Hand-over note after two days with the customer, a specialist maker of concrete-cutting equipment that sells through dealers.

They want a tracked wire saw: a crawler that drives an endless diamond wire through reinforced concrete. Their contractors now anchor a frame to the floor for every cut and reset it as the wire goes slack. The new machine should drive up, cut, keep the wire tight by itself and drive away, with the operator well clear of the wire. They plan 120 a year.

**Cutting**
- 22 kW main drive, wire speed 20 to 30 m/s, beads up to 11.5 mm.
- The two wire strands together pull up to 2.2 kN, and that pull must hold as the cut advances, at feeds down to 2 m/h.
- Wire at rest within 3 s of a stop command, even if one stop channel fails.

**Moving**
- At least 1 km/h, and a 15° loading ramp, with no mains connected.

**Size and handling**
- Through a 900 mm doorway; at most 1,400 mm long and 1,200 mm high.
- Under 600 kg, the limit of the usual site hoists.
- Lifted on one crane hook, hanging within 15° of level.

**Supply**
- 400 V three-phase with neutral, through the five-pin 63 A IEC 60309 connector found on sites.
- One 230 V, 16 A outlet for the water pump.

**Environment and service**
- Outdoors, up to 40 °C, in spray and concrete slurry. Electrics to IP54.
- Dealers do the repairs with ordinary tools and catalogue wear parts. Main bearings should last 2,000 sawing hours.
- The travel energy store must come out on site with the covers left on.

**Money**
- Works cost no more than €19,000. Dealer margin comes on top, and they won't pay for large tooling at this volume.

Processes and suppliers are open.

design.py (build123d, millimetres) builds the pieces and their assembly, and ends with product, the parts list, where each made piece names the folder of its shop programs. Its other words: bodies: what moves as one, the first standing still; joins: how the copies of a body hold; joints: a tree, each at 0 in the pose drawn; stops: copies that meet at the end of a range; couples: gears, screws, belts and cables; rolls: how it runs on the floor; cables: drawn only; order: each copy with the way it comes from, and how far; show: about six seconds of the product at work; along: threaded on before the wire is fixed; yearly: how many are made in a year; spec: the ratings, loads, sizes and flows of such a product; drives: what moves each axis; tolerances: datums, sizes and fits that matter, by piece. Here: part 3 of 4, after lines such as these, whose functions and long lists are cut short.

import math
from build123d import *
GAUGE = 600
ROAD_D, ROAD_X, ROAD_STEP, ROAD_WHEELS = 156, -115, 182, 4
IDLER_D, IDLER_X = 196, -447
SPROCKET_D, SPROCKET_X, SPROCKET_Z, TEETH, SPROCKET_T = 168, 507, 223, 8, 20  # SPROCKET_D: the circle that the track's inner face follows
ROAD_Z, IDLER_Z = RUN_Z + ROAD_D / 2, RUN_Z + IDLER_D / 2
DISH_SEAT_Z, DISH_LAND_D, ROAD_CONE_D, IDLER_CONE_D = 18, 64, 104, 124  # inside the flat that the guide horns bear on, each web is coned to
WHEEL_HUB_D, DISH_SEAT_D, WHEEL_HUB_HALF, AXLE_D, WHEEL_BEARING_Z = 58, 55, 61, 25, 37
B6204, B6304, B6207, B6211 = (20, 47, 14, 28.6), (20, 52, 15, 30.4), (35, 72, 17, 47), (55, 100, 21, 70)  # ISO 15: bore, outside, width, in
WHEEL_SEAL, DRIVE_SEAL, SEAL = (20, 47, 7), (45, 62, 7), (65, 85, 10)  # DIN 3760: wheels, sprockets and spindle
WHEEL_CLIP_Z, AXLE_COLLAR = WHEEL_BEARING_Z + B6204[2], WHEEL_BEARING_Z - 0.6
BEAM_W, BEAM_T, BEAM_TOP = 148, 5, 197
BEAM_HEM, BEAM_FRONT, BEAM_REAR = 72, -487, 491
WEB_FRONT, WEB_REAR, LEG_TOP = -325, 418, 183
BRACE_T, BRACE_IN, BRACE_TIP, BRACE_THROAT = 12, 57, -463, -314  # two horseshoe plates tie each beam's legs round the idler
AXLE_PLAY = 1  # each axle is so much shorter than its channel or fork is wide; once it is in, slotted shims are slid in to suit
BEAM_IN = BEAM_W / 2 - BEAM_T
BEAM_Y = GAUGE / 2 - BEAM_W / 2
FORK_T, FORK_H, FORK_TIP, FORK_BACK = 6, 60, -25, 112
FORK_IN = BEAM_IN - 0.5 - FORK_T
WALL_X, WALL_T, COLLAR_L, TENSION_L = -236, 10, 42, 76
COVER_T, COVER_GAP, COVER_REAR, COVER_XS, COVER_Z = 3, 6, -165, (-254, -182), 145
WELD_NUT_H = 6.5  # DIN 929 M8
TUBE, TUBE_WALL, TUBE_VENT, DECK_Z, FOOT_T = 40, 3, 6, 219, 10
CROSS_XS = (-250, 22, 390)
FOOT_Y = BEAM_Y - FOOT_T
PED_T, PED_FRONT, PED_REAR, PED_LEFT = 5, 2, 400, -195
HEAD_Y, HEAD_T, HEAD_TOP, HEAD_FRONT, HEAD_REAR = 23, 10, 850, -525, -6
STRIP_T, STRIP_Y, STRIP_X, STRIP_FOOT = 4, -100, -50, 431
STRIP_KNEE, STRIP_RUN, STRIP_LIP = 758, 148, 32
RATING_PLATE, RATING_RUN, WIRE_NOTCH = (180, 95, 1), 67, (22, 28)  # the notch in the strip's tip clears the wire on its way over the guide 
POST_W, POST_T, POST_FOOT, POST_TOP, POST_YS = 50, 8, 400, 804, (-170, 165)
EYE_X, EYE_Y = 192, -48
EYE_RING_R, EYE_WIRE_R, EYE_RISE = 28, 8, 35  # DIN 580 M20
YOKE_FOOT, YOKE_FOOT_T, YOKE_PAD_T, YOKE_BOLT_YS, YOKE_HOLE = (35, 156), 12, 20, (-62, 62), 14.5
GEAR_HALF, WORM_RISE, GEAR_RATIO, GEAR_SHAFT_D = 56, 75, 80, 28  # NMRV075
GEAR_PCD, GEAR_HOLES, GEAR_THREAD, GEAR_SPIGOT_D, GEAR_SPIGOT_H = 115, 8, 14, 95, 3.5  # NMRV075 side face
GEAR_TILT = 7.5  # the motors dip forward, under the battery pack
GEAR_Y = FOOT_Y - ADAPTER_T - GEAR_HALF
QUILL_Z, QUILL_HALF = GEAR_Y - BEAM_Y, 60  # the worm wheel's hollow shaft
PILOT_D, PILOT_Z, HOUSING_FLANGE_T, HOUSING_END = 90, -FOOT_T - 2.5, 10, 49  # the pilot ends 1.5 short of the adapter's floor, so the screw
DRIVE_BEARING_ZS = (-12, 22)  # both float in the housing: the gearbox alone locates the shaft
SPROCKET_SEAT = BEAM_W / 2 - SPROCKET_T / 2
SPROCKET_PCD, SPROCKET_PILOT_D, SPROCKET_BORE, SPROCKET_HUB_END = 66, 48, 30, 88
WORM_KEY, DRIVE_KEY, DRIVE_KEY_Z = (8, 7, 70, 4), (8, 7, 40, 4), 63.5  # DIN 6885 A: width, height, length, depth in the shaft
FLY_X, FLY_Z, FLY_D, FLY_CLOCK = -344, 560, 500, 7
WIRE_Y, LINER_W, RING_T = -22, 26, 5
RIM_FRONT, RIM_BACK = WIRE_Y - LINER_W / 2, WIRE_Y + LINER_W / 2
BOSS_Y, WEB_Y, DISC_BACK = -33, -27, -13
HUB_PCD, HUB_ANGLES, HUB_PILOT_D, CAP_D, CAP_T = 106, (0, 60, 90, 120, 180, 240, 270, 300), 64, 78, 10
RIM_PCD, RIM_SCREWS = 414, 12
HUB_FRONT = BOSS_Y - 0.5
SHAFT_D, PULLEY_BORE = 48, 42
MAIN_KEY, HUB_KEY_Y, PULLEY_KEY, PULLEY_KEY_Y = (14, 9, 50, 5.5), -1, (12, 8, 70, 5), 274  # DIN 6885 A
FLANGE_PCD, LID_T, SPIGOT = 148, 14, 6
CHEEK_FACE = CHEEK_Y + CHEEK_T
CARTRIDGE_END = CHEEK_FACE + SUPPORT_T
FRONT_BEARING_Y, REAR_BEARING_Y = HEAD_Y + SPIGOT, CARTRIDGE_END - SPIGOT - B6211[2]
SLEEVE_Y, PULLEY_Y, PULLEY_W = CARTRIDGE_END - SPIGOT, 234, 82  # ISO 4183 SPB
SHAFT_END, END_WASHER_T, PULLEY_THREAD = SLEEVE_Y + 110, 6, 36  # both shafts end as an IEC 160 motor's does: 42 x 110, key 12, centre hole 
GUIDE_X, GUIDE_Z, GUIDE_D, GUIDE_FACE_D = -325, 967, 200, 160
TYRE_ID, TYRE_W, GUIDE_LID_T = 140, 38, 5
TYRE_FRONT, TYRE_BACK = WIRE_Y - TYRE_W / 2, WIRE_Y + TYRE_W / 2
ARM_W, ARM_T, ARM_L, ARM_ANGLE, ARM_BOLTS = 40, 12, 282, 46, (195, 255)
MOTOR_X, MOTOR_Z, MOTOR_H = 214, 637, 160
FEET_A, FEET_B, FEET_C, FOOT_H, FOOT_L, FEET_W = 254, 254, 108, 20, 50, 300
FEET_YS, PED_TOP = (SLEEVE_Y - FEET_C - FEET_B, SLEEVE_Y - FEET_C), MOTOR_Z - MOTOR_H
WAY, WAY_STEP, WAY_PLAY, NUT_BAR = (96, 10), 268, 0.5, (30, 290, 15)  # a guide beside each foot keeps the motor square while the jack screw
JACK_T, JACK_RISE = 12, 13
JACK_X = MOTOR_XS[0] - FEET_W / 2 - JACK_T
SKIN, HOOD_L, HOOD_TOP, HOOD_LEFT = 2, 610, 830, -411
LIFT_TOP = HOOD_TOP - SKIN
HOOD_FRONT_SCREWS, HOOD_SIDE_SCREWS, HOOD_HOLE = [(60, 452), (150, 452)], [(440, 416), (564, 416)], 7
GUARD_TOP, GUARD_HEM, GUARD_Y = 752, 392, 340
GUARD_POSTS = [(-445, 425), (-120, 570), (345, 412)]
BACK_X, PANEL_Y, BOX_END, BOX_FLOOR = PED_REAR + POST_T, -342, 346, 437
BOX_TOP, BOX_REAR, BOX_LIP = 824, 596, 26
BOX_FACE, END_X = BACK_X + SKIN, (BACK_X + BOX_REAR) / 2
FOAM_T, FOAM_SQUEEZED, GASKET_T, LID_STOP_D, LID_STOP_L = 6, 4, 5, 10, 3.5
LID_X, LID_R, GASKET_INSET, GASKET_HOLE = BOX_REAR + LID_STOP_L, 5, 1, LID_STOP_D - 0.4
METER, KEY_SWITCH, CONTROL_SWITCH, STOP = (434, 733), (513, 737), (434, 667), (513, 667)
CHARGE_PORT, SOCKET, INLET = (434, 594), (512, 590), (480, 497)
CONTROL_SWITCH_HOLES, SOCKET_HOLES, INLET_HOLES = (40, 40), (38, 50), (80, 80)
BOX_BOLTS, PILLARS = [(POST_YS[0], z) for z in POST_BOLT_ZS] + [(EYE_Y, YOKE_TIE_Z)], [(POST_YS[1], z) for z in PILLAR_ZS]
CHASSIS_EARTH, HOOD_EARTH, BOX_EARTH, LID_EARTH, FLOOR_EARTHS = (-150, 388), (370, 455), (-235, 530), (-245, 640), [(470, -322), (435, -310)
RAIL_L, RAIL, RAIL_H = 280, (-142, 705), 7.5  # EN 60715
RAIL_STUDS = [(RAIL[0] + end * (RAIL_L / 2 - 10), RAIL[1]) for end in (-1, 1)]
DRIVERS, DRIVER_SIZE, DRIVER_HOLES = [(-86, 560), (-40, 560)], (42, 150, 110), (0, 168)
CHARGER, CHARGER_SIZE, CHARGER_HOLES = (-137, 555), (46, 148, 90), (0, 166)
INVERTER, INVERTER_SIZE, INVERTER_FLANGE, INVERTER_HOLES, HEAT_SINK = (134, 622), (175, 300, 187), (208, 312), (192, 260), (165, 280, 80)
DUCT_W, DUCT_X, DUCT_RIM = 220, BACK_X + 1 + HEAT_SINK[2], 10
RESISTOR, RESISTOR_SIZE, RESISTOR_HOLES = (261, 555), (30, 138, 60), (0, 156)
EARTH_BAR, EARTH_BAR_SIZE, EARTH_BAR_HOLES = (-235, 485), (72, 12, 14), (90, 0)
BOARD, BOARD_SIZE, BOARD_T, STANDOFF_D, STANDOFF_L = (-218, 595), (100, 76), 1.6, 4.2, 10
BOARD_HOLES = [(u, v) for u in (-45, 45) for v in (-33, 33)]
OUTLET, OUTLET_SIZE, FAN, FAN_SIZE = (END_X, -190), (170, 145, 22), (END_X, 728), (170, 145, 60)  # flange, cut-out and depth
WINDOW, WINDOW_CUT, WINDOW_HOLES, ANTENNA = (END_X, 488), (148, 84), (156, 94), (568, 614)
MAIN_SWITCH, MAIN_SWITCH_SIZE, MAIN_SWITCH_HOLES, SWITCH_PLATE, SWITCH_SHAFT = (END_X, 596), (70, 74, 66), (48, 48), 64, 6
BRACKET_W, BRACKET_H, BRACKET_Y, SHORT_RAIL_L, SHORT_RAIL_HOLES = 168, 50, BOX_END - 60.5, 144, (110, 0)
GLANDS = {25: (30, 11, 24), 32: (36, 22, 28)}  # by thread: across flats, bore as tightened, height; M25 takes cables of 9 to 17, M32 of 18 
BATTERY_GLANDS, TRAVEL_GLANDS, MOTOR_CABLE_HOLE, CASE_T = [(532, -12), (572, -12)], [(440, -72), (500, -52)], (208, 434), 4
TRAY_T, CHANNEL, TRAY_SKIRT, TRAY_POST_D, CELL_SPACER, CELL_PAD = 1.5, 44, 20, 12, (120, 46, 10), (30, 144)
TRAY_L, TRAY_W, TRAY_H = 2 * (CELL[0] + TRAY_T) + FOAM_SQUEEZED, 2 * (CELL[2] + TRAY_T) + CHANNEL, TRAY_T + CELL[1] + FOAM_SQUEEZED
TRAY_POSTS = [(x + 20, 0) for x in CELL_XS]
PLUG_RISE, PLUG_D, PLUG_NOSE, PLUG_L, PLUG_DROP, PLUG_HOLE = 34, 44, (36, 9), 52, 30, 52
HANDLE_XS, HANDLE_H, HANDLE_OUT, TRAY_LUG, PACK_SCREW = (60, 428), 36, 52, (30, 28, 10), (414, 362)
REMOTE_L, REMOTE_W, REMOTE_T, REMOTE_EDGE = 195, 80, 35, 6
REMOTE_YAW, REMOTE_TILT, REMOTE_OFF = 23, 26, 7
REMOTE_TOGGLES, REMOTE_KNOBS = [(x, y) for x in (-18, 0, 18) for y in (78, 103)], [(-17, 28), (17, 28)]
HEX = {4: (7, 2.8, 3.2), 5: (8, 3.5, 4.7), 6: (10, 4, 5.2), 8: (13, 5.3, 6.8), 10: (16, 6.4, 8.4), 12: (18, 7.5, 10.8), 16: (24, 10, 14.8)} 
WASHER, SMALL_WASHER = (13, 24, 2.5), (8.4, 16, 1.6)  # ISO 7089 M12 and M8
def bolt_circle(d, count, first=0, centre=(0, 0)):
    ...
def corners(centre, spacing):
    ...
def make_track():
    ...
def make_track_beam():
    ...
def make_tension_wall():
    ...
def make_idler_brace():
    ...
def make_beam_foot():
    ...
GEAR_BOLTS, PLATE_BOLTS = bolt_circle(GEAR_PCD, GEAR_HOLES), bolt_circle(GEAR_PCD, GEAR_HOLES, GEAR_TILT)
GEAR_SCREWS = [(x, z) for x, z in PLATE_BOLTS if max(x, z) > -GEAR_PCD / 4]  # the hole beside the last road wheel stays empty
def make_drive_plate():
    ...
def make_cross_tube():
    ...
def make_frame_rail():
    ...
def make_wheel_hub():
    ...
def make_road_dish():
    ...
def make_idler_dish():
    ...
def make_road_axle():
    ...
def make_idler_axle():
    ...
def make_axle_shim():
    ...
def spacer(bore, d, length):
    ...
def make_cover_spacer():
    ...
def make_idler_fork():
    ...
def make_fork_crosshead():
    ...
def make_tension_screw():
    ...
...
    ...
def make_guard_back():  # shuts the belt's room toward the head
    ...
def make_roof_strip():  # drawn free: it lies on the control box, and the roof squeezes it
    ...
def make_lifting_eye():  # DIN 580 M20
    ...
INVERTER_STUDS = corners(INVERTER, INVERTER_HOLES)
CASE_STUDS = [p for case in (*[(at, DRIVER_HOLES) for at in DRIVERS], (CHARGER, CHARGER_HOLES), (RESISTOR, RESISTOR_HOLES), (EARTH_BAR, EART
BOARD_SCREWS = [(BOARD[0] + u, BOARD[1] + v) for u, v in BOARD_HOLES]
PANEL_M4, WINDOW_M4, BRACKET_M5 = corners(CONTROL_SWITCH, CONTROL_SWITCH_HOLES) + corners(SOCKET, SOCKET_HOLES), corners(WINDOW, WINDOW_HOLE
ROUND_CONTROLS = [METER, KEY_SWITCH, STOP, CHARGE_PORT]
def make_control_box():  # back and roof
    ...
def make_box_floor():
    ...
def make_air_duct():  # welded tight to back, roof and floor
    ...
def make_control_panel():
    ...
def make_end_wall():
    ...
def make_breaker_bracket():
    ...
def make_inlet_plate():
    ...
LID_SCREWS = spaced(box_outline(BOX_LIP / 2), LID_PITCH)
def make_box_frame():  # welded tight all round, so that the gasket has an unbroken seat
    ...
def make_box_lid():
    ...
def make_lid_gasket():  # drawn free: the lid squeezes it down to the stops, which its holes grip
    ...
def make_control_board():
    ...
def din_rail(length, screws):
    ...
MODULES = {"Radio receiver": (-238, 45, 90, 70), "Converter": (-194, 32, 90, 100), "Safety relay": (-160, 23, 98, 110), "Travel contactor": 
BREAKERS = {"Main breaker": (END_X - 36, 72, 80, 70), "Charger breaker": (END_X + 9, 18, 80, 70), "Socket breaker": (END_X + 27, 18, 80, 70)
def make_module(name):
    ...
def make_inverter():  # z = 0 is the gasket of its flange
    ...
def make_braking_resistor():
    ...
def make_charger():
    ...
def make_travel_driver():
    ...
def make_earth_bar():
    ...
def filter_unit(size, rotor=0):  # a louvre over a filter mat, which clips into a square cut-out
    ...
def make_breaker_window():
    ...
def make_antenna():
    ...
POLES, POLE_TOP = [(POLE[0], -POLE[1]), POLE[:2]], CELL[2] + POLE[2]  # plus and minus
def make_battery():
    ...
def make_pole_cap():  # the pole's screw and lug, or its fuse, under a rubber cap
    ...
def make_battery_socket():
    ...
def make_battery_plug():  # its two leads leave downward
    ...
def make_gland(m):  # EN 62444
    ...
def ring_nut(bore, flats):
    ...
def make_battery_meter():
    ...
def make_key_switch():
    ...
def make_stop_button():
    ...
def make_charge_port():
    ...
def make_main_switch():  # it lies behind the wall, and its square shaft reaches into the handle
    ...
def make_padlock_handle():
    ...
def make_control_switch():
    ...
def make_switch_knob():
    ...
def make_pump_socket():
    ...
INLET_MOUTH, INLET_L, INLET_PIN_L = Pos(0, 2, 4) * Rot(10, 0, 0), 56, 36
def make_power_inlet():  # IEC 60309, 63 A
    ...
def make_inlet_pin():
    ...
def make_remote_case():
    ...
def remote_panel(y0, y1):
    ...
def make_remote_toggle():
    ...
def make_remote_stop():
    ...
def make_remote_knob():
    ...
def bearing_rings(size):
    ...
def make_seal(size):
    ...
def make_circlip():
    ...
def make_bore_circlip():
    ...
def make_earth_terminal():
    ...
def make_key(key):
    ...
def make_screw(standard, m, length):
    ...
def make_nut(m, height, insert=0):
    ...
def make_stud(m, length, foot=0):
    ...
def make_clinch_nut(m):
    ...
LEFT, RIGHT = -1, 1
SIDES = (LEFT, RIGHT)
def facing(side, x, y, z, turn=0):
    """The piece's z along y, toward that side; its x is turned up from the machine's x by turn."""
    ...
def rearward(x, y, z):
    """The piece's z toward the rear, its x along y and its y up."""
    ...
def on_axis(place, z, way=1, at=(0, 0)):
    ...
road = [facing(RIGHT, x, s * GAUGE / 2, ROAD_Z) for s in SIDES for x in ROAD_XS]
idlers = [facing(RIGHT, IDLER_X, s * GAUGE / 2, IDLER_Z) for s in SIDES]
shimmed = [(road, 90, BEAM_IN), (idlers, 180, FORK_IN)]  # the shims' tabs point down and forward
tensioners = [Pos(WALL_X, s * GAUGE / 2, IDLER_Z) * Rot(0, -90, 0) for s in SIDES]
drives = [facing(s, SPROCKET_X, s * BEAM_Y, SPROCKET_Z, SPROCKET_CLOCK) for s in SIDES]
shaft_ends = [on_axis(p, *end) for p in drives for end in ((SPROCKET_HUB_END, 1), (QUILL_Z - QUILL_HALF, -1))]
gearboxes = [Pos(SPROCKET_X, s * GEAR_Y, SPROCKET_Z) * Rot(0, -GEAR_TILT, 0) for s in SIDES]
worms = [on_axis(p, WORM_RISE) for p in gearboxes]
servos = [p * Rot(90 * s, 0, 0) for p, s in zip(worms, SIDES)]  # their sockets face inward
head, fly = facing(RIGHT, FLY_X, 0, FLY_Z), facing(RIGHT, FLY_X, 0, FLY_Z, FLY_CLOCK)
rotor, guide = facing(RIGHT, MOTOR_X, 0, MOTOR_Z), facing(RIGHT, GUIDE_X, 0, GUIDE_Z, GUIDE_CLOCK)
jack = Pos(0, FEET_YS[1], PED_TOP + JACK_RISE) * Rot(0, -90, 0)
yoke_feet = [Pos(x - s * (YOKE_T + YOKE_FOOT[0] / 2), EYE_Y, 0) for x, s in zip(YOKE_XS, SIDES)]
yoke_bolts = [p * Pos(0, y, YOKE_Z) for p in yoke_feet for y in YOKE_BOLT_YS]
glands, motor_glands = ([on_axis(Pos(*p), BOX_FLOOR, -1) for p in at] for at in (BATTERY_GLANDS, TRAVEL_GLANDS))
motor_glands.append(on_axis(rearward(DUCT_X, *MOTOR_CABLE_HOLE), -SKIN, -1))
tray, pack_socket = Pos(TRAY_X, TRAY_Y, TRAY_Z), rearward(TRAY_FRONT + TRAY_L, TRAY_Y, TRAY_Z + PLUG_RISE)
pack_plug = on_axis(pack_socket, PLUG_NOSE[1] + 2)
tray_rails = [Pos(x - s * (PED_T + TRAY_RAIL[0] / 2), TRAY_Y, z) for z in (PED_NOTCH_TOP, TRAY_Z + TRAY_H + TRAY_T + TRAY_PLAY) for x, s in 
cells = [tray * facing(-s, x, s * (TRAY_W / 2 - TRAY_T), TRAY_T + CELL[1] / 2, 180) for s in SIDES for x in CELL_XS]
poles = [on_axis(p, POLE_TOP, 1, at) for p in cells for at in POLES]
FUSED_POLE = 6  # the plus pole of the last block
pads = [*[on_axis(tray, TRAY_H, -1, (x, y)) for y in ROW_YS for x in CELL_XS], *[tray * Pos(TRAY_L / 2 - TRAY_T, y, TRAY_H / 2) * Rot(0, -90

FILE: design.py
# Where the earth terminals lie, each on a weld stud of its own; its barrel points along the place's y
earths = [rearward(PED_REAR, *CHASSIS_EARTH) * Rot(0, 0, 90), facing(RIGHT, HOOD_EARTH[0], HOOD_LEFT + SKIN, HOOD_EARTH[1], -90), rearward(BOX_FACE, *BOX_EARTH) * Rot(0, 0, -90),
          on_axis(rearward(LID_X, *LID_EARTH), 0, -1), *[on_axis(Pos(*p), BOX_FLOOR, -1) * Rot(0, 0, 90) for p in FLOOR_EARTHS]]
STUD_FOOT = 1.5  # the stud's flange stays bare, and the terminal lies on it
lugs = [on_axis(p, STUD_FOOT) for p in earths]


def panel(point, out=0):
    return facing(LEFT, point[0], PANEL_Y - out, point[1])


def end_wall(point, out=0):
    return facing(RIGHT, point[0], BOX_END + out, point[1])


def on_rail(name):
    return rearward(BOX_FACE + RAIL_H, MODULES[name][0], RAIL[1]) if name in MODULES else facing(RIGHT, BREAKERS[name][0], BRACKET_Y + RAIL_H, WINDOW[1])


def leaning_remote():
    """The remote stands on its lower edge on the roof, and its back lies on the lifting eye."""
    turn = Rot(0, 0, REMOTE_YAW) * Rot(REMOTE_TILT, 0, 0)
    up = (turn * Pos(0, 0, 1)).position
    rise = (EYE_RISE - REMOTE_EDGE) * up.Z + EYE_RING_R * math.hypot(up.X, up.Z) + EYE_WIRE_R + REMOTE_EDGE
    return Pos(EYE_X, EYE_Y, HOOD_TOP + REMOTE_EDGE) * Rot(0, 0, REMOTE_YAW) * Pos(REMOTE_OFF, -rise / math.sin(math.radians(REMOTE_TILT)), 0) * Rot(REMOTE_TILT, 0, 0)


remote = leaning_remote()
remote_face = remote * Pos(0, 0, REMOTE_T - REMOTE_EDGE - 4)

# Every screw that has no lock nut goes in with thread lock. The hub screws are tightened to 35 N m, which the aluminium under their heads bears.
SCREWS = {"Axle bolt": ("ISO4017", 12, 25), "Fork screw": ("ISO4762", 10, 20), "Cover bolt": ("ISO4017", 8, 20),
          "Gearbox screw": ("ISO4762", 8, 55), "Sprocket screw": ("ISO4762", 8, 30), "Shaft end bolt": ("ISO4017", 12, 30), "Cartridge screw": ("ISO4762", 6, 20),
          "Seal cover screw": ("ISO4762", 6, 25), "Flange screw": ("ISO4762", 8, 25), "Pulley bolt": ("ISO4017", 16, 35), "Hub screw": ("ISO4762", 12, 35),
          "Cap screw": ("ISO10642", 12, 35), "Rim screw": ("ISO7380", 10, 50), "Arm bolt": ("ISO4017", 12, 25), "Guide screw": ("ISO10642", 6, 16),
          "Motor bolt": ("ISO4017", 12, 45), "Jack screw": ("ISO4017", 12, 100), "Hood screw": ("ISO7380", 5, 8), "Guard screw": ("ISO7380", 8, 16),
          "Pack screw": ("ISO4762", 8, 12), "Box screw": ("ISO4762", 8, 12), "Lid screw": ("ISO7380", 5, 12), "Inlet screw": ("ISO7380", 5, 12),
          "Panel screw": ("ISO7380", 4, 10), "Board screw": ("ISO7380", 3, 6), "Support bolt": ("ISO4017", 8, 20), "Yoke bolt": ("ISO4017", 12, 30),
          "Rail screw": ("ISO7380", 5, 8), "Window screw": ("ISO7380", 4, 10), "Tray screw": ("ISO7380", 5, 8), "Switch screw": ("ISO7380", 4, 12)}
STUDS = {"Inverter stud": (6, 16), "Rail stud": (5, 12), "Case stud": (4, 15)}  # self-clinching, with flush heads

if __name__ == "__main__":
    screw = {name: make_screw(*size) for name, size in SCREWS.items()}
    stud, washer = {name: make_stud(*size) for name, size in STUDS.items()}, spacer(*WASHER)
    (inner_6204, outer_6204), (inner_6304, outer_6304), (inner_6207, outer_6207), (inner_6211, outer_6211) = map(bearing_rings, (B6204, B6304, B6207, B6211))

    def copies(piece, places):
        return [place * piece for place in places]

    def both_ends(places, z):
        return [on_axis(place, end * z, end) for place in places for end in (-1, 1)]

    assembly = Compound(children=[
        *copies(make_cross_tube(), [facing(LEFT, x, FOOT_Y, DECK_Z - TUBE / 2) for x in CROSS_XS]),  # Cross tube
        rearward(CROSS_XS[0] + TUBE / 2, HEAD_Y + HEAD_T / 2, DECK_Z - TUBE / 2) * make_frame_rail(),  # Frame rail-1
        *copies(make_track_beam(), [Pos(0, s * GAUGE / 2, 0) for s in SIDES]),  # Track beam
        *copies(make_tension_wall(), [rearward(WALL_X, s * GAUGE / 2, IDLER_Z) for s in SIDES]),  # Tension wall
        *copies(make_idler_brace(), [Pos(0, s * GAUGE / 2, z) for s in SIDES for z in (LEG_TOP - BRACE_T, BEAM_HEM)]),  # Idler brace
        *copies(make_beam_foot(), [facing(LEFT, x, s * (FOOT_Y + FOOT_T / 2) + FOOT_T / 2, DECK_Z - TUBE / 2) for s in SIDES for x in CROSS_XS[:2]]),  # Beam foot
        *copies(make_drive_plate(), [facing(LEFT, SPROCKET_X, s * (FOOT_Y + FOOT_T / 2) + FOOT_T / 2, SPROCKET_Z) for s in SIDES]),  # Drive plate
        Pos(0, 0, 0) * make_pedestal(),  # Pedestal-1
        *copies(make_tray_rail(), tray_rails),  # Tray rail
        facing(RIGHT, PACK_SCREW[0], PED_LEFT, PACK_SCREW[1], 90) * make_tray_lug(),  # Tray lug-1
        facing(LEFT, 0, HEAD_Y + HEAD_T, 0) * make_head_plate(),  # Head plate-1
        facing(LEFT, 0, CHEEK_FACE, 0) * make_cheek_plate(),  # Cheek plate-1
        Pos(0, 0, 0) * make_guard_strip(),  # Guard strip-1
        *copies(make_guard_lip(), [facing(LEFT, 0, y, 0) for y in (STRIP_Y + STRIP_T, HEAD_Y)]),  # Guard lip
        Pos(STRIP_X - RATING_RUN, (STRIP_Y + HEAD_Y) / 2, STRIP_KNEE + RATING_RUN) * Rot(0, 45, 0) * make_rating_plate(),  # Rating plate-1
        Pos(PED_REAR, POST_YS[0], POST_FOOT) * make_rear_post(),  # Rear post-1
        Pos(PED_REAR, POST_YS[1], POST_FOOT) * make_duct_post(),  # Duct post-1
        *copies(make_duct_pillar(), [rearward(BACK_X, *p) for p in PILLARS]),  # Duct pillar
        *copies(make_lifting_pad(), [on_axis(p, PED_TOP) for p in yoke_feet]),  # Lifting pad
        *copies(make_lifting_foot(), [on_axis(p, YOKE_Z - YOKE_FOOT_T) for p in yoke_feet]),  # Lifting foot
        *copies(make_lifting_leg(), [Pos(x, EYE_Y, 0) * Rot(0, 0, turn) for x, turn in zip(YOKE_XS, (0, 180))]),  # Lifting leg
        Pos(0, EYE_Y, LIFT_TOP) * make_lifting_beam(),  # Lifting beam-1
        *copies(washer, yoke_bolts),  # Yoke washer
        *copies(screw["Yoke bolt"], [on_axis(p, WASHER[2]) for p in yoke_bolts]),  # Yoke bolt
        *copies(make_motor_guide(), [Pos(*p, PED_TOP) for p in corners((SLIDE_X, FEET_Y), (WAY_STEP, FEET_B + FOOT_L + WAY[1] + 2 * WAY_PLAY))]),  # Motor guide
        rearward(JACK_X, FEET_YS[1], PED_TOP + JACK_RISE) * make_jack_lug(),  # Jack lug-1

        *copies(make_guard_post(), [facing(RIGHT, x, CHEEK_FACE, z) for x, z in GUARD_POSTS]),  # Guard post
        facing(LEFT, 0, CHEEK_FACE + SKIN, 0) * make_guard_back(),  # Belt guard back-1
        *copies(make_track(), [Pos(0, s * GAUGE / 2, 0) for s in SIDES]),  # Track
        *copies(make_wheel_hub(), road + idlers),  # Wheel hub
        *copies(make_road_dish(), both_ends(road, DISH_SEAT_Z)),  # Road dish
        *copies(make_idler_dish(), both_ends(idlers, DISH_SEAT_Z)),  # Idler dish
        *copies(make_road_axle(), road),  # Road axle
        *copies(make_idler_axle(), idlers),  # Idler axle
        *copies(inner_6204, both_ends(road + idlers, WHEEL_BEARING_Z)),  # Wheel bearing inner
        *copies(outer_6204, both_ends(road + idlers, WHEEL_BEARING_Z)),  # Wheel bearing outer
        *copies(make_circlip(), both_ends(road + idlers, WHEEL_CLIP_Z)),  # Wheel circlip
        *copies(make_seal(WHEEL_SEAL), both_ends(road + idlers, WHEEL_HUB_HALF - 0.5 - WHEEL_SEAL[2])),  # Wheel seal
        *copies(make_axle_shim(), [at for places, turn, wall in shimmed for at in both_ends([p * Rot(0, 0, turn) for p in places], wall - AXLE_PLAY / 2)]),  # Axle shim
        *copies(screw["Axle bolt"], both_ends(road, BEAM_W / 2)),  # Axle bolt
        *copies(make_idler_fork(), [Pos(IDLER_X, s * GAUGE / 2, IDLER_Z) for s in SIDES]),  # Idler fork
        *copies(make_fork_crosshead(), [rearward(IDLER_X + FORK_BACK, s * GAUGE / 2, IDLER_Z) for s in SIDES]),  # Fork crosshead
        *copies(screw["Fork screw"], both_ends(idlers, FORK_IN + FORK_T)),  # Fork screw
        *copies(make_tension_screw(), tensioners),  # Tension screw
        *copies(make_nut(12, HEX[12][2], 3.6), [on_axis(p, -WALL_T, -1) for p in tensioners]),  # Tension lock nut
        *copies(make_idler_cover(), [facing(LEFT, 0, s * (GAUGE / 2 + BEAM_W / 2 + COVER_GAP + COVER_T / 2) + COVER_T / 2, 0) for s in SIDES]),  # Idler cover
        *copies(make_cover_spacer(), [facing(s, x, s * (GAUGE + BEAM_W) / 2, COVER_Z) for s in SIDES for x in COVER_XS]),  # Cover spacer
        *copies(screw["Cover bolt"], [facing(s, x, s * ((GAUGE + BEAM_W) / 2 + COVER_GAP + COVER_T), COVER_Z) for s in SIDES for x in COVER_XS]),  # Cover bolt
        *copies(make_nut(8, WELD_NUT_H), [facing(-s, x, s * (GAUGE / 2 + BEAM_IN), COVER_Z) for s in SIDES for x in COVER_XS]),  # Weld nut
        *copies(make_worm_gearbox(), gearboxes),  # Worm gearbox
        *copies(make_worm_wheel(), [on_axis(p, QUILL_Z) for p in drives]),  # Worm wheel
        *copies(make_worm(), worms),  # Worm
        *copies(make_travel_motor(), servos),  # Travel motor
        *copies(make_travel_brake(), worms),  # Travel brake
        *copies(make_travel_rotor(), worms),  # Travel rotor
        *copies(make_sprocket_housing(), [facing(s, SPROCKET_X, s * BEAM_Y, SPROCKET_Z, GEAR_TILT) for s in SIDES]),  # Sprocket housing
        *copies(make_seal(DRIVE_SEAL), [on_axis(p, HOUSING_END - 0.5 - DRIVE_SEAL[2]) for p in drives]),  # Sprocket seal
        *copies(make_gearbox_adapter(), [facing(s, SPROCKET_X, s * (GEAR_Y + GEAR_HALF), SPROCKET_Z, GEAR_TILT) for s in SIDES]),  # Gearbox adapter
        *copies(screw["Gearbox screw"], [facing(s, SPROCKET_X + x, s * (BEAM_Y + HOUSING_FLANGE_T), SPROCKET_Z + z) for s in SIDES for x, z in GEAR_SCREWS]),  # Gearbox screw
        *copies(make_sprocket_shaft(), drives),  # Sprocket shaft
        *copies(inner_6207, [on_axis(p, z) for p in drives for z in DRIVE_BEARING_ZS]),  # Sprocket bearing inner
        *copies(outer_6207, [on_axis(p, z) for p in drives for z in DRIVE_BEARING_ZS]),  # Sprocket bearing outer
        *copies(make_key(WORM_KEY), [p * Pos(GEAR_SHAFT_D / 2, 0, QUILL_Z) for p in drives]),  # Worm key
        *copies(make_key(DRIVE_KEY), [p * Pos(SPROCKET_BORE / 2, 0, DRIVE_KEY_Z) for p in drives]),  # Drive key
        *copies(make_sprocket_hub(), drives),  # Sprocket hub
        *copies(make_sprocket(), [on_axis(p, SPROCKET_SEAT) for p in drives]),  # Sprocket
        *copies(screw["Sprocket screw"], [on_axis(p, SPROCKET_SEAT + SPROCKET_T, 1, at) for p in drives for at in SPROCKET_BOLTS]),  # Sprocket screw
        *copies(make_shaft_end_washer(), shaft_ends),  # Shaft end washer
        *copies(screw["Shaft end bolt"], [on_axis(p, END_WASHER_T) for p in shaft_ends]),  # Shaft end bolt
        head * make_spindle_housing(),  # Spindle housing-1
        on_axis(head, BORE_CLIP_Y) * make_bore_circlip(),  # Spindle circlip-1
        on_axis(head, CHEEK_FACE) * make_spindle_support(),  # Spindle support-1
        *copies(spacer(*SMALL_WASHER), [on_axis(head, CARTRIDGE_END, 1, at) for at in SUPPORT_BOLTS]),  # Support washer
        *copies(screw["Support bolt"], [on_axis(head, CARTRIDGE_END + SMALL_WASHER[2], 1, at) for at in SUPPORT_BOLTS]),  # Support bolt
        on_axis(head, HEAD_Y, -1) * make_spindle_flange(),  # Spindle flange-1
        on_axis(head, CARTRIDGE_END) * make_spindle_cover(),  # Spindle cover-1
        *copies(screw["Cartridge screw"], [on_axis(head, HEAD_Y - LID_T + COUNTERBORE[1], -1, at) for at in CARTRIDGE_BOLTS]),  # Cartridge screw
        *copies(screw["Seal cover screw"], [on_axis(head, CARTRIDGE_END + LID_T, 1, at) for at in CARTRIDGE_BOLTS]),  # Seal cover screw
        *copies(screw["Flange screw"], [on_axis(head, HEAD_Y - LID_T, -1, at) for at in FLANGE_BOLTS]),  # Flange screw
        *copies(make_seal(SEAL), [on_axis(head, FRONT_SEAL_Y + SEAL[2], -1), on_axis(head, CARTRIDGE_END + LID_T - SEAL[2])]),  # Shaft seal
        fly * make_spindle(),  # Spindle-1
        *copies(inner_6211, [on_axis(head, y) for y in (FRONT_BEARING_Y, REAR_BEARING_Y)]),  # Spindle bearing inner
        *copies(outer_6211, [on_axis(head, y) for y in (FRONT_BEARING_Y, REAR_BEARING_Y)]),  # Spindle bearing outer
        fly * Pos(SHAFT_D / 2, 0, HUB_KEY_Y) * make_key(MAIN_KEY),  # Main key-1
        *copies(make_key(PULLEY_KEY), [p * Pos(PULLEY_BORE / 2, 0, PULLEY_KEY_Y) for p in (fly, rotor)]),  # Pulley key
        *copies(make_pulley_sleeve(), [on_axis(p, SLEEVE_Y) for p in (fly, rotor)]),  # Pulley sleeve
        *copies(make_belt_pulley(), [on_axis(p, PULLEY_Y) for p in (fly, rotor)]),  # Belt pulley
        *copies(make_end_washer(), [on_axis(p, PULLEY_Y + PULLEY_W) for p in (fly, rotor)]),  # End washer
        *copies(screw["Pulley bolt"], [on_axis(p, PULLEY_Y + PULLEY_W + END_WASHER_T) for p in (fly, rotor)]),  # Pulley bolt
        Pos(0, PULLEY_Y, 0) * make_belt(),  # Belt-1
        fly * make_flywheel_hub(),  # Flywheel hub-1
        fly * make_flywheel_disc(),  # Flywheel disc-1
        *copies(make_rim_ring(), [on_axis(fly, RIM_FRONT, -1), on_axis(fly, RIM_BACK)]),  # Rim ring
        on_axis(fly, WIRE_Y) * make_liner(),  # Liner-1
        *copies(screw["Rim screw"], [on_axis(fly, FLY_FRONT, -1, at) for at in RIM_BOLTS]),  # Rim screw
        *copies(make_nut(10, HEX[10][2], 3), [on_axis(fly, FLY_BACK, 1, at) for at in RIM_BOLTS]),  # Rim nut
        *copies(screw["Hub screw"], [on_axis(fly, BOSS_Y, -1, at) for at in HUB_BOLTS]),  # Hub screw
        on_axis(fly, HUB_FRONT, -1) * make_hub_cap(),  # Hub cap-1
        on_axis(fly, HUB_FRONT - CAP_T + 0.06, -1) * screw["Cap screw"],  # Cap screw-1
        facing(LEFT, GUIDE_X, HEAD_Y, GUIDE_Z, ARM_ANGLE) * make_guide_arm(),  # Guide arm-1
        *copies(washer, [facing(RIGHT, x, HEAD_Y + HEAD_T, z) for x, z in ARM_POINTS]),  # Arm washer
        *copies(screw["Arm bolt"], [facing(RIGHT, x, HEAD_Y + HEAD_T + WASHER[2], z) for x, z in ARM_POINTS]),  # Arm bolt
        guide * make_guide_axle(),  # Guide axle-1
        on_axis(guide, HEAD_Y) * make_nut(16, HEX[16][2], 4.8),  # Guide nut-1
        *copies(inner_6304, [on_axis(guide, GUIDE_BEARING_Y + k * B6304[2]) for k in range(2)]),  # Guide bearing inner
        *copies(outer_6304, [on_axis(guide, GUIDE_BEARING_Y + k * B6304[2]) for k in range(2)]),  # Guide bearing outer
        on_axis(guide, GUIDE_BEARING_Y, -1) * make_circlip(),  # Circlip-1
        guide * make_guide_hub(),  # Guide hub-1
        on_axis(guide, WIRE_Y) * make_guide_tyre(),  # Guide tyre-1
        on_axis(guide, TYRE_FRONT, -1) * make_guide_cover(),  # Guide cover-1
        *copies(screw["Guide screw"], [on_axis(guide, TYRE_FRONT - GUIDE_LID_T + 0.08, -1, at) for at in GUIDE_BOLTS]),  # Guide screw
        Pos(MOTOR_X, 0, MOTOR_Z) * make_main_motor(),  # Main motor-1
        rotor * make_motor_rotor(),  # Motor rotor-1
        *copies(washer, [Pos(x, y, PED_TOP + FOOT_H) for x, y in MOTOR_BOLTS]),  # Motor washer
        *copies(screw["Motor bolt"], [Pos(x, y, PED_TOP + FOOT_H + WASHER[2]) for x, y in MOTOR_BOLTS]),  # Motor bolt
        *copies(make_nut_bar(), [Pos(MOTOR_X + s * FEET_A / 2, FEET_Y, PED_TOP - PED_T - NUT_BAR[2]) for s in SIDES]),  # Nut bar
        on_axis(jack, SCREWS["Jack screw"][2] + FEET_W / 2 - MOTOR_X) * screw["Jack screw"],  # Jack screw-1
        on_axis(jack, -JACK_X) * make_nut(12, HEX[12][2]),  # Jack nut-1
        tray * make_battery_tray(),  # Battery tray-1
        *copies(make_tray_post(), [on_axis(tray, TRAY_T, 1, at) for at in TRAY_POSTS]),  # Tray post
        Pos(0, PED_LEFT, 0) * make_tray_handle(),  # Tray handle-1
        *copies(make_battery_spacer(), [on_axis(tray, TRAY_T, 1, at) for at in TRAY_POSTS]),  # Battery spacer
        *copies(make_battery(), cells),  # Battery
        *copies(make_pole_cap(), [p for k, p in enumerate(poles) if k != FUSED_POLE]),  # Pole cap
        poles[FUSED_POLE] * make_pole_cap(),  # Battery fuse-1
        *copies(make_battery_pad(), pads),  # Battery pad
        on_axis(tray, TRAY_H + TRAY_T, -1) * make_tray_lid(),  # Tray lid-1
        *copies(screw["Tray screw"], [on_axis(tray, TRAY_H + TRAY_T, 1, at) for at in TRAY_POSTS]),  # Tray screw
        pack_socket * make_battery_socket(),  # Battery socket-1
        on_axis(pack_socket, -TRAY_T, -1) * ring_nut(32, GLANDS[32][0]),  # Socket nut-1
        pack_plug * make_battery_plug(),  # Battery plug-1
        facing(LEFT, PACK_SCREW[0], PED_LEFT - SKIN, PACK_SCREW[1]) * screw["Pack screw"],  # Pack screw-1
        Pos(0, 0, 0) * make_control_box(),  # Control box-1
        Pos(0, 0, 0) * make_box_floor(),  # Box floor-1
        Pos(0, 0, 0) * make_air_duct(),  # Air duct-1
        Pos(0, PANEL_Y, 0) * make_control_panel(),  # Control panel-1
        Pos(0, BOX_END, 0) * make_end_wall(),  # End wall-1
        Pos(WINDOW[0], 0, WINDOW[1]) * make_breaker_bracket(),  # Breaker bracket-1
        rearward(BOX_REAR - SKIN, 0, 0) * make_box_frame(),  # Box frame-1
        *copies(make_hood_post(), [end_wall(p) for p in HOOD_SIDE_SCREWS]),  # Hood post
        *copies(screw["Box screw"], [rearward(x, *p) for x, at in ((BOX_FACE, BOX_BOLTS), (DUCT_X, PILLARS)) for p in at]),  # Box screw
        Pos(END_X, PANEL_Y + 40, BOX_TOP) * make_roof_strip(),  # Roof strip-1
        *copies(stud["Inverter stud"], [rearward(DUCT_X - SKIN, *p) for p in INVERTER_STUDS]),  # Inverter stud
        *copies(stud["Case stud"], [rearward(BACK_X, *p) for p in CASE_STUDS]),  # Case stud
        *copies(stud["Rail stud"], [rearward(BACK_X, *p) for p in RAIL_STUDS]),  # Rail stud
        *copies(make_clinch_nut(5), [on_axis(rearward(BOX_REAR, *p), -SKIN, -1) for p in LID_SCREWS]),  # Lid nut
        *copies(make_clinch_nut(5), [on_axis(panel(p), -SKIN, -1) for p in corners(INLET, INLET_HOLES)]),  # Inlet nut
        *copies(make_clinch_nut(5), [facing(LEFT, x, BRACKET_Y - SKIN, z) for x, z in BRACKET_M5]),  # Bracket nut
        *copies(make_clinch_nut(4), [on_axis(p, -SKIN, -1) for p in (*map(panel, PANEL_M4), *map(end_wall, WINDOW_M4))]),  # Clinch nut
        *copies(make_stud(6, 12, STUD_FOOT), earths),  # Earth stud
        *copies(make_earth_terminal(), lugs),  # Earth terminal
        *copies(make_nut(6, HEX[6][2], 1.8), [on_axis(p, 1) for p in lugs]),  # Earth nut
        rearward(BOX_REAR, 0, 0) * make_lid_gasket(),  # Lid gasket-1
        *copies(spacer(5.5, LID_STOP_D, LID_STOP_L), [rearward(BOX_REAR, *p) for p in LID_SCREWS]),  # Lid stop
        rearward(LID_X, 0, 0) * make_box_lid(),  # Box lid-1
        *copies(screw["Lid screw"], [rearward(LID_X + SKIN, *p) for p in LID_SCREWS]),  # Lid screw
        on_axis(Pos(*OUTLET), BOX_FLOOR, -1) * filter_unit(OUTLET_SIZE),  # Outlet filter-1
        end_wall(FAN) * filter_unit(FAN_SIZE, 136),  # Filter fan-1
        rearward(BOX_FACE, *RAIL) * din_rail(RAIL_L, RAIL_L - 20),  # DIN rail-1
        *copies(make_nut(5, HEX[5][2], 1.5), [rearward(BOX_FACE + 1, *p) for p in RAIL_STUDS]),  # Rail nut
        on_rail("Radio receiver") * make_module("Radio receiver"),  # Radio receiver-1
        on_rail("Converter") * make_module("Converter"),  # Converter-1
        on_rail("Safety relay") * make_module("Safety relay"),  # Safety relay-1
        on_rail("Travel contactor") * make_module("Travel contactor"),  # Travel contactor-1
        on_rail("Main contactor") * make_module("Main contactor"),  # Main contactor-1
        facing(RIGHT, WINDOW[0], BRACKET_Y, WINDOW[1]) * din_rail(SHORT_RAIL_L, SHORT_RAIL_HOLES[0]),  # Breaker rail-1
        *copies(screw["Rail screw"], [facing(RIGHT, x, BRACKET_Y + 1, z) for x, z in BRACKET_M5]),  # Rail screw
        on_rail("Main breaker") * make_module("Main breaker"),  # Main breaker-1
        on_rail("Charger breaker") * make_module("Charger breaker"),  # Charger breaker-1
        on_rail("Socket breaker") * make_module("Socket breaker"),  # Socket breaker-1
        on_rail("Branch fuses") * make_module("Branch fuses"),  # Branch fuses-1
        end_wall(WINDOW) * make_breaker_window(),  # Breaker window-1
        *copies(screw["Window screw"], [end_wall(p, 4) for p in WINDOW_M4]),  # Window screw
        end_wall(ANTENNA) * make_antenna(),  # Antenna-1
        end_wall(MAIN_SWITCH, -SKIN) * make_main_switch(),  # Main switch-1
        end_wall(MAIN_SWITCH) * make_padlock_handle(),  # Padlock handle-1
        *copies(screw["Switch screw"], [end_wall(p, 4) for p in corners(MAIN_SWITCH, MAIN_SWITCH_HOLES)]),  # Switch screw
        *copies(make_travel_driver(), [rearward(BOX_FACE, *p) for p in DRIVERS]),  # Travel driver
        *copies(spacer(3, STANDOFF_D, STANDOFF_L), [rearward(BACK_X, *p) for p in BOARD_SCREWS]),  # Board standoff
        rearward(BACK_X + STANDOFF_L, *BOARD) * make_control_board(),  # Control board-1
        *copies(screw["Board screw"], [rearward(BACK_X + STANDOFF_L + BOARD_T, *p) for p in BOARD_SCREWS]),  # Board screw
        rearward(DUCT_X, *INVERTER) * make_inverter(),  # Inverter-1
        rearward(BOX_FACE, *RESISTOR) * make_braking_resistor(),  # Braking resistor-1
        rearward(BOX_FACE, *CHARGER) * make_charger(),  # Charger-1
        rearward(BOX_FACE, *EARTH_BAR) * make_earth_bar(),  # Earth bar-1
        *copies(make_nut(6, HEX[6][2], 1.8), [rearward(DUCT_X + CASE_T, *p) for p in INVERTER_STUDS]),  # Stud nut
        *copies(make_nut(4, HEX[4][2], 1.8), [rearward(BOX_FACE + CASE_T, *p) for p in CASE_STUDS]),  # Case nut
        *copies(make_gland(25), glands),  # Cable gland
        *copies(ring_nut(25, GLANDS[25][0]), [on_axis(p, -SKIN, -1) for p in glands]),  # Gland nut
        *copies(make_gland(32), motor_glands),  # Large gland
        *copies(ring_nut(32, GLANDS[32][0]), [on_axis(p, -SKIN, -1) for p in motor_glands]),  # Large gland nut
        panel(METER) * make_battery_meter(),  # Battery meter-1
        panel(KEY_SWITCH) * make_key_switch(),  # Key switch-1
        panel(STOP) * make_stop_button(),  # Stop button-1
        panel(CHARGE_PORT) * make_charge_port(),  # Charge port-1
        *copies(ring_nut(22, 27), [on_axis(p, -SKIN, -1) for p in (*map(panel, ROUND_CONTROLS), end_wall(ANTENNA))]),  # Panel nut
        panel(CONTROL_SWITCH) * make_control_switch(),  # Control switch-1
        panel(CONTROL_SWITCH, 4) * make_switch_knob(),  # Switch knob-1
        panel(SOCKET) * make_pump_socket(),  # Pump socket-1
        *copies(screw["Panel screw"], [panel(p, 4) for p in PANEL_M4]),  # Panel screw
        panel(INLET) * make_inlet_plate(),  # Inlet plate-1
        panel(INLET, SKIN) * make_power_inlet(),  # Power inlet-1
        *copies(make_inlet_pin(), [panel(INLET, SKIN) * INLET_MOUTH * Pos(*at, INLET_L - INLET_PIN_L - 3) for at in bolt_circle(36.5, 5, 90)]),  # Inlet pin
        *copies(screw["Inlet screw"], [panel(p, SKIN + 4) for p in corners(INLET, INLET_HOLES)]),  # Inlet screw
        Pos(0, 0, 0) * make_hood_top(),  # Hood top-1
        facing(LEFT, 0, HOOD_LEFT + SKIN, 0) * make_hood_left(),  # Hood left side-1
        Pos(0, 0, 0) * make_hood_right(),  # Hood right side-1
        *copies(screw["Hood screw"], [on_axis(rearward(0, *p), 0, -1) for p in HOOD_FRONT_SCREWS] + [end_wall(p, HOOD_POST_L + SKIN) for p in HOOD_SIDE_SCREWS]),  # Hood screw
        Pos(0, 0, 0) * make_guard_top(),  # Belt guard top-1
        Pos(0, 0, 0) * make_guard_side(),  # Belt guard side-1
        *copies(screw["Guard screw"], [facing(RIGHT, x, GUARD_Y, z) for x, z in GUARD_POSTS]),  # Guard screw
        Pos(EYE_X, EYE_Y, HOOD_TOP) * make_lifting_eye(),  # Lifting eye-1
        remote * make_remote_case(),  # Remote case-1
        remote_face * remote_panel(14, 122),  # Remote face-1
        remote_face * remote_panel(122, 160),  # Remote display-1
        *copies(make_remote_toggle(), [remote_face * Pos(*at, 2) for at in REMOTE_TOGGLES]),  # Remote toggle
        *copies(make_remote_knob(), [remote_face * Pos(*at, 2) for at in REMOTE_KNOBS]),  # Remote knob
        remote * Pos(0, REMOTE_L - 20, REMOTE_T / 2 - REMOTE_EDGE) * Rot(-90, 0, 0) * make_remote_stop(),  # Remote stop button-1
    ])


# ---- Product
def named(piece, *numbers):
    return [f"{piece}-{k}" for k in numbers]


def upto(piece, count, first=1):
    return named(piece, *range(first, first + count))


def nth(piece, k, each):
    """The copies of a piece that belong to the k-th unit, which takes that many."""
    return upto(piece, each, (k - 1) * each + 1)


def made(name, material, finish, **more):
    return {name: {"folder": name.lower().replace(" ", "_"), "material": material, "finish": finish, **more}}


def bought(name, what, finish, grams, *threads, **more):
    return {name: {"bought": what, "finish": finish, "grams": grams, **({"threads": list(threads)} if threads else {}), **more}}


def thread(male, d, pitch, start, end):
    return {"male": male, "d": d, "pitch": pitch, "from": start, "to": end}


def put(copies, way=None, travel=0, **more):
    return {"put": [copies] if isinstance(copies, str) else copies, **({"from": way, "travel": travel} if way else {}), **more}


def group(name, *steps):
    return {"group": name, "steps": list(steps)}


def hinge(name, moves, x, y, z, on="frame", **more):
    return {"name": name, "type": "hinge", "on": on, "moves": moves, "at": [x, y, z], "axis": [0, 1, 0], **more}


def cable(d, finish, *points):
    """A cable along straight runs between the points, bent round each corner at up to five diameters."""
    points = [Vector(*p) for p in points]
    runs = [b - a for a, b in zip(points, points[1:])]
    needs = [0, *[math.tan(math.radians(a.get_angle(b)) / 2) for a, b in zip(runs, runs[1:])], 0]
    room = [run.length / max(a + b, 1e-9) for run, a, b in zip(runs, needs, needs[1:])]
    through = [(points[0], runs[0])]
    for k in range(1, len(runs)):
        back = needs[k] * min(5 * d, room[k - 1], room[k])
        through += [(points[k] - runs[k - 1].normalized() * back, runs[k - 1]), (points[k] + runs[k].normalized() * back, runs[k])]
    through.append((points[-1], runs[-1]))
    through = [step for step, after in zip(through, through[1:]) if (step[0] - after[0]).length > 0.5] + through[-1:]
    return {"d": d, "finish": finish, "through": [["frame", list(at), list(way.normalized())] for at, way in through]}


S235, S355, DC01, C45, ALU = "mild steel S235", "structural steel S355", "steel DC01", "steel C45", "aluminium 6061-T6"
RED, BLACK, GREY, ZINC, OXIDE = "#cf1322 paint", "#232428 paint", "#474c50 paint", "zinc steel", "blackened steel"
FRONT, REAR, TO_LEFT, TO_RIGHT, UP, DOWN = [-1, 0, 0], [1, 0, 0], [0, -1, 0], [0, 1, 0], [0, 0, 1], [0, 0, -1]
MAIN_MOTOR = "permanent-magnet motor 22 kW 400 V 1000 rpm 210 N m, IEC 160 L with feet, 314 across, shaft 42 k6 x 110, fan-cooled, with thermistor and flat lead-out cover"
GEARMOTOR = "worm gearbox NMRV075 80:1 with servo motor 48 V 2000 W 3000 rpm 6.4 N m, IP65, 17-bit encoder and spring-applied brake 24 V 8 N m"
REMOTE = "radio remote control 433 MHz with display, two-channel stop button and battery"
CAM_SWITCH, CEE_INLET = "rotary control switch 400 V 20 A 2-pole", "appliance inlet IEC 60309 400 V 63 A 5-pin"
BARREL = thread(True, 22, 1, [0, 0, 0], [0, 0, -12])
WHEEL_NAMES = [f"{side} road wheel {k}" for side in ("left", "right") for k in range(1, ROAD_WHEELS + 1)] + ["left idler", "right idler"]
TRACK_SIDES = [(1, LEFT, "left"), (2, RIGHT, "right")]

pieces = {}

for entry in [
    *[made(n, S235, GREY) for n in ("Cross tube", "Frame rail", "Tension wall", "Beam foot", "Pedestal", "Tray rail", "Tray lug", "Cheek plate", "Rear post", "Duct post", "Duct pillar",
                                    "Lifting foot", "Lifting pad", "Motor guide", "Jack lug", "Guard post", "Idler cover")],
    *[made(n, S235, BLACK) for n in ("Head plate", "Guard strip", "Guard lip", "Idler fork", "Fork crosshead", "Shaft end washer", "Spindle support", "Tray post")],
    *[made(n, DC01, BLACK) for n in ("Battery tray", "Tray lid", "Tray handle")],
    *[made(n, DC01, RED) for n in ("Hood top", "Hood left side", "Hood right side", "Belt guard top", "Belt guard side", "Control box", "Control panel", "End wall", "Box frame",
                                   "Box floor", "Air duct", "Box lid", "Inlet plate", "Breaker bracket")],
    *[made(n, S235, ZINC) for n in ("Cover spacer", "Nut bar", "End washer")],
    *[made(n, C45, ZINC) for n in ("Road axle", "Idler axle", "Guide axle", "Tension screw")],
    *[made(n, C45, OXIDE) for n in ("Spindle", "Pulley sleeve", "Flywheel hub", "Hub cap", "Sprocket shaft", "Sprocket hub")],
    *[made(n, S355, BLACK) for n in ("Spindle housing", "Spindle flange", "Spindle cover", "Sprocket housing", "Guide arm")],
    *[made(n, ALU, "aluminium") for n in ("Flywheel disc", "Guide hub", "Guide cover", "Gearbox adapter")],
    made("Track beam", S235, GREY), made("Drive plate", S355, GREY), made("Wheel hub", S355, RED), made("Road dish", S235, RED), made("Idler dish", S235, BLACK), made("Belt guard back", DC01, GREY),
    made("Sprocket", "wear steel 450 HB", BLACK), made("Lifting leg", S355, GREY), made("Lifting beam", S355, GREY), made("Idler brace", S355, GREY), made("Battery spacer", "rubber EPDM", "black rubber"), made("Hood post", S235, RED),
    made("Rim ring", "aluminium 5052-H32", BLACK), made("Liner", "rubber NR", "black rubber"), made("Guide tyre", "TPU", "#e02418 plastic"),
    made("Lid gasket", "foam", "black foam"), made("Battery pad", "foam", "black foam"), made("Rating plate", "aluminium 5052-H32", "aluminium"), made("Control board", "FR4", "green"),
    bought("Track", "rubber track 180 x 72 x 36 with steel cords and links", "black rubber", 21000, material="rubber NR"),
    bought("Belt", "banded V-belt 4/SPB 1750", "black rubber", 1500, material="rubber CR"),
    bought("Belt pulley", "V-belt pulley SPB 200, 4 grooves, bore 42 with keyway", OXIDE, 7200, material="cast iron"),
    bought("Main motor", MAIN_MOTOR, "#2b2f33 paint", 90000),
    bought("Motor rotor", MAIN_MOTOR, "steel", 35000, thread(False, 16, 2, [0, 0, SHAFT_END], [0, 0, SHAFT_END - PULLEY_THREAD])),
    bought("Worm gearbox", GEARMOTOR, "#3d6fb4 paint", 5200, *[thread(False, 8, 1.25, [x, s * GEAR_HALF, z], [x, s * (GEAR_HALF - GEAR_THREAD), z]) for s in SIDES for x, z in GEAR_BOLTS]),
    bought("Worm wheel", GEARMOTOR, "bronze", 2900), bought("Worm", GEARMOTOR, "steel", 700),
    bought("Travel motor", GEARMOTOR, BLACK, 4600), bought("Travel brake", GEARMOTOR, BLACK, 1300), bought("Travel rotor", GEARMOTOR, "steel", 1900),
    *[bought(f"{n} bearing {ring}", f"ball bearing {size}-2RS C3", "steel", grams)
      for n, size, ring, grams in (("Wheel", 6204, "inner", 36), ("Wheel", 6204, "outer", 70), ("Guide", 6304, "inner", 48), ("Guide", 6304, "outer", 96))],
    bought("Sprocket bearing inner", "ball bearing 6207-2RS", "steel", 100), bought("Sprocket bearing outer", "ball bearing 6207-2RS", "steel", 190),
    bought("Spindle bearing inner", "ball bearing 6211-2RS C3", "steel", 220), bought("Spindle bearing outer", "ball bearing 6211-2RS C3", "steel", 390),
    *[bought(n, "double-lip shaft seal DIN 3760 {} x {} x {}".format(*size), "black rubber", grams, material="rubber NBR")
      for n, size, grams in (("Shaft seal", SEAL, 35), ("Wheel seal", WHEEL_SEAL, 15), ("Sprocket seal", DRIVE_SEAL, 17))],
    *[bought(n, "parallel key DIN 6885 A {} x {} x {}".format(*key), "steel", grams)
      for n, key, grams in (("Worm key", WORM_KEY, 30), ("Drive key", DRIVE_KEY, 17), ("Main key", MAIN_KEY, 46), ("Pulley key", PULLEY_KEY, 51))],
    *[bought(n, "circlip DIN 471 20 x 1.2", OXIDE, 2, material="spring steel") for n in ("Circlip", "Wheel circlip")], bought("Spindle circlip", "circlip DIN 472 100 x 3", OXIDE, 43, material="spring steel"),
    bought("Weld nut", "weld nut DIN 929 M8", GREY, 5, thread(False, 8, 1.25, [0, 0, 0], [0, 0, WELD_NUT_H]), material=S235),
    bought("Earth stud", "earthing weld stud M6 x 12 with a 13 mm flange", "copper", 4, thread(True, 6, 1, [0, 0, STUD_FOOT], [0, 0, 12]), material=S235),
    bought("Axle shim", "slotted shim 24 x 36 for M12, 0.5 thick; taken from a set of 0.2 to 1", "steel", 3, material="stainless steel 304"),
    bought("Lid stop", "spacer sleeve 10 x 5.5 x 3.5", ZINC, 2, material=S235),
    bought("Roof strip", "self-adhesive soft rubber strip 30 x 5, 250 long", "black rubber", 20, material="rubber EPDM"),
    bought("Lifting eye", "eye bolt DIN 580 M20", ZINC, 450, thread(True, 20, 2.5, [0, 0, 0], [0, 0, -30])),
    bought("Battery", "sealed lead-acid battery 12 V 20 Ah", "#2a2a2a plastic", 6000, *[thread(False, 5, 0.8, [*p, POLE_TOP], [*p, POLE_TOP - 10]) for p in POLES]),
    bought("Battery fuse", "battery terminal fuse 58 V 125 A with cap", "red plastic", 30, thread(True, 5, 0.8, [0, 0, 0], [0, 0, -7])),
    bought("Pole cap", "M5 pole screw with cable lug and insulating cap", "black plastic", 15, thread(True, 5, 0.8, [0, 0, 0], [0, 0, -7])),
    bought("Battery socket", "touch-proof panel socket 2-pole 60 V 125 A, IP67, M32", "#e07818 plastic", 90, thread(True, 32, 1.5, [0, 0, 0], [0, 0, -10]),
           thread(False, PLUG_NOSE[0], 1.5, [0, 0, PLUG_NOSE[1] + 2], [0, 0, 1])),
    bought("Battery plug", "angled plug 2-pole 60 V 125 A, IP67, with screw collar", "#e07818 plastic", 160, thread(True, PLUG_NOSE[0], 1.5, [0, 0, 0], [0, 0, -PLUG_NOSE[1]])),
    bought("Inverter", "frequency inverter 400 V 22 kW 45 A, 175 x 300 x 187, with fan, IP54 through-wall flange, brake chopper and two-channel safe torque off", "#3a3d40 plastic", 6600),
    bought("Braking resistor", "braking resistor 40 ohm, 15 kW for 1 s, in an aluminium case", "aluminium", 500),
    bought("Charger", "automatic battery charger 230 V to 48 V 6 A", "aluminium", 1100),
    bought("Travel driver", "servo driver 48 V 50 A, 100 A peak, with torque mode, RS-485, safe torque off and brake output", "black anodised", 900),
    bought("Radio receiver", "radio receiver 433 MHz 24 V with RS-485, start relay and two monitored stop relays", "#e0b020 plastic", 250),
    bought("Antenna", "puck antenna 433 MHz IP67 with coaxial lead, 22 mm", "black plastic", 60, BARREL),
    bought("Safety relay", "two-channel safety relay 24 V with instant and delayed contacts and monitored reset", "#e8c020 plastic", 240),
    bought("Main breaker", "circuit breaker 4-pole 400 V C63", "white plastic", 480), bought("Socket breaker", "residual-current breaker 230 V C16 30 mA, 18 wide", "white plastic", 140),
    bought("Charger breaker", "residual-current breaker 230 V C6 30 mA, 18 wide", "white plastic", 140),
    bought("Main contactor", "contactor 400 V 65 A with mirror contact, coil 24 V", "grey plastic", 900),
    bought("Travel contactor", "DC contactor 48 V 150 A with mirror contact, coil 24 V", "grey plastic", 450),
    bought("Branch fuses", "two-pole fuse holder 10 x 38 with 5 A and 10 A DC fuses", "white plastic", 120), bought("Converter", "DC-DC converter 48 V to 24 V 5 A", "#3a3d40 plastic", 500),
    bought("Breaker window", "hinged breaker window for 8 modules, IP65, with gasket", "#9aa6b0 plastic", 140, material="PC"),
    bought("Filter fan", "filter fan 24 V 20 W 150 m3/h with louvre and mat, IP54", "#c8cac4 plastic", 700, material="ASA"),
    bought("Outlet filter", "air outlet filter 170 x 170 with louvre and mat, IP54", "#c8cac4 plastic", 220, material="ASA"),
    *[bought(n, f"mounting rail EN 60715 35 x 7.5, {length} long", ZINC, round(0.35 * length), material="galvanised steel DX51D") for n, length in (("DIN rail", RAIL_L), ("Breaker rail", SHORT_RAIL_L))],
    bought("Earth bar", "earth terminal bar, 8 ways for 16 mm2", "brass", 90, material="brass C360"),
    bought("Earth terminal", "ring terminal M6 with toothed washer", "copper", 3, material="copper"),
    bought("Cable gland", "cable gland M25 x 1.5 IP68 for 9 to 17 mm", "black plastic", 18, thread(True, 25, 1.5, [0, 0, 0], [0, 0, -9])),
    bought("Large gland", "EMC cable gland M32 x 1.5 IP68 for 18 to 25 mm", "nickel", 95, thread(True, 32, 1.5, [0, 0, 0], [0, 0, -9])),
    bought("Gland nut", "gland lock nut M25 x 1.5", "black plastic", 3, thread(False, 25, 1.5, [0, 0, 0], [0, 0, 5])),
    *[bought(n, "gland lock nut M32 x 1.5", "nickel", 14, thread(False, 32, 1.5, [0, 0, 0], [0, 0, 5])) for n in ("Large gland nut", "Socket nut")],
    bought("Panel nut", "panel nut M22 x 1", "black plastic", 3, thread(False, 22, 1, [0, 0, 0], [0, 0, 5])),
    bought("Battery meter", "panel voltmeter 60 V, 22 mm", "#aeb4c0 plastic", 25, BARREL), bought("Key switch", "key switch 48 V 5 A, 22 mm", "#77787c plastic", 50, BARREL),
    bought("Stop button", "latching mushroom stop button 24 V 3 A with two break contacts, 22 mm", "black plastic", 45, BARREL),
    bought("Charge port", "capped charging socket 48 V 10 A, 22 mm", "black plastic", 30, BARREL),
    bought("Main switch", "main switch (switch-disconnector) 400 V 63 A 4-pole for panel mounting", "grey plastic", 330,
           *[thread(False, 4, 0.7, [*p, 0], [*p, -10]) for p in corners((0, 0), MAIN_SWITCH_HOLES)]),
    bought("Padlock handle", "the main switch's padlockable operator, 64 x 64, IP66", "#d01818 plastic", 60),
    bought("Control switch", CAM_SWITCH, "white plastic", 110), bought("Switch knob", CAM_SWITCH, "black plastic", 10),
    bought("Pump socket", "panel socket 230 V 16 A with hinged cap, IP54", "#2f74c8 plastic", 60),
    bought("Power inlet", CEE_INLET, "#b3142c plastic", 330), bought("Inlet pin", CEE_INLET, "brass", 12),
    bought("Remote case", REMOTE, "#e8281c plastic", 380), bought("Remote face", REMOTE, "white plastic", 15), bought("Remote display", REMOTE, "#8f9aa3 plastic", 10),
    bought("Remote toggle", REMOTE, "black plastic", 5), bought("Remote knob", REMOTE, "#c4c6c8 plastic", 5), bought("Remote stop button", REMOTE, "#d01818 plastic", 8),
    *[{n: {"bought": f"{standard} M{m}x{length}", "finish": OXIDE if standard != "ISO7380" or n == "Rim screw" else ZINC}} for n, (standard, m, length) in SCREWS.items()],
    *[{n: {"bought": size}} for n, size in (("Tension lock nut", "ISO7040 M12"), ("Rim nut", "ISO7040 M10"), ("Guide nut", "ISO7040 M16"),
                                            ("Stud nut", "ISO7040 M6"), ("Earth nut", "ISO7040 M6"), ("Rail nut", "ISO7040 M5"), ("Case nut", "ISO10511 M4"),
                                            ("Jack nut", "ISO4032 M12"), ("Motor washer", "ISO7089 M12"), ("Arm washer", "ISO7089 M12"), ("Yoke washer", "ISO7089 M12"),
                                            ("Support washer", "ISO7089 M8"), ("Board standoff", f"STANDOFF M3x{STANDOFF_L}"),
                                            ("Lid nut", "CLINCH M5"), ("Inlet nut", "CLINCH M5"), ("Bracket nut", "CLINCH M5"), ("Clinch nut", "CLINCH M4"))],
    *[{n: {"bought": f"STUD M{m}x{length}"}} for n, (m, length) in STUDS.items()],
]:
    pieces.update(entry)


def wheel_dishes(k):
    return nth("Road dish", k, 2) if k <= 2 * ROAD_WHEELS else nth("Idler dish", k - 2 * ROAD_WHEELS, 2)


def wheel_axle_copy(k):
    return f"Road axle-{k}" if k <= 2 * ROAD_WHEELS else f"Idler axle-{k - 2 * ROAD_WHEELS}"


def bearing(kind, k):
    return [f"{kind} bearing inner-{k}", f"{kind} bearing outer-{k}"]


def gearmotor(k):
    return [f"{piece}-{k}" for piece in ("Worm gearbox", "Worm wheel", "Worm", "Travel motor", "Travel brake", "Travel rotor")]


bodies = {
    "frame": ["Pedestal-1"],
    "flywheel": ["Spindle-1", *upto("Spindle bearing inner", 2), "Main key-1", "Pulley key-1", "Pulley sleeve-1", "Belt pulley-1", "End washer-1", "Pulley bolt-1", "Flywheel hub-1", "Flywheel disc-1",
                 *upto("Rim ring", 2), "Liner-1", *upto("Rim screw", RIM_SCREWS), *upto("Rim nut", RIM_SCREWS), *upto("Hub screw", len(HUB_ANGLES)), "Hub cap-1", "Cap screw-1"],
    "main rotor": ["Motor rotor-1", "Pulley key-2", "Pulley sleeve-2", "Belt pulley-2", "End washer-2", "Pulley bolt-2"],
    "guide pulley": ["Guide hub-1", "Guide tyre-1", "Guide cover-1", *upto("Guide screw", 4), *upto("Guide bearing outer", 2)],
    **{name: [f"Wheel hub-{k}", *wheel_dishes(k), *nth("Wheel bearing outer", k, 2), *nth("Wheel seal", k, 2)] for k, name in enumerate(WHEEL_NAMES, 1)},
}
joints = [hinge("main motor", "main rotor", MOTOR_X, 0, MOTOR_Z), hinge("flywheel", "flywheel", FLY_X, WIRE_Y, FLY_Z), hinge("guide pulley", "guide pulley", GUIDE_X, WIRE_Y, GUIDE_Z)]
couples = [{"follows": "flywheel", "drive": "main motor", "between": ["Belt pulley-1", "Belt pulley-2"], "belt": "Belt-1"}]
drives_list = [{"joint": "main motor", "by": ["Main motor-1", "Motor rotor-1"], "rated": 210, "peak": 315, "speed": 6000}]
stops = []


def fastened(kind, one, others):
    return [[one, other, kind] for other in others]


BOX_INSERTS = upto("Board standoff", len(BOARD_HOLES)) + upto("Rail stud", 2) + upto("Case stud", len(CASE_STUDS))
DUCT_INSERTS = upto("Inverter stud", len(INVERTER_STUDS))
PANEL_INSERTS, END_INSERTS = upto("Inlet nut", 4) + upto("Clinch nut", len(PANEL_M4)), upto("Clinch nut", len(WINDOW_M4), len(PANEL_M4) + 1)
joins = [
    # MIG fillets on the chassis, TIG corner seams on the sheet covers, stud welds at the earth points; clinch nuts, studs and standoffs are pressed in
    *fastened("weld", "Frame rail-1", upto("Cross tube", 2)),
    *fastened("weld", "Pedestal-1", [*named("Cross tube", 2, 3), *upto("Tray rail", 4), "Tray lug-1", *upto("Lifting pad", 2), "Rear post-1", "Duct post-1", *upto("Motor guide", 4), "Jack lug-1"]),
    *fastened("weld", "Duct post-1", upto("Duct pillar", 2)), *fastened("weld", "Battery tray-1", ["Tray handle-1", *upto("Tray post", 2)]),
    *[join for k in (1, 2) for join in fastened("weld", f"Lifting leg-{k}", ["Lifting beam-1", f"Lifting foot-{k}"])],
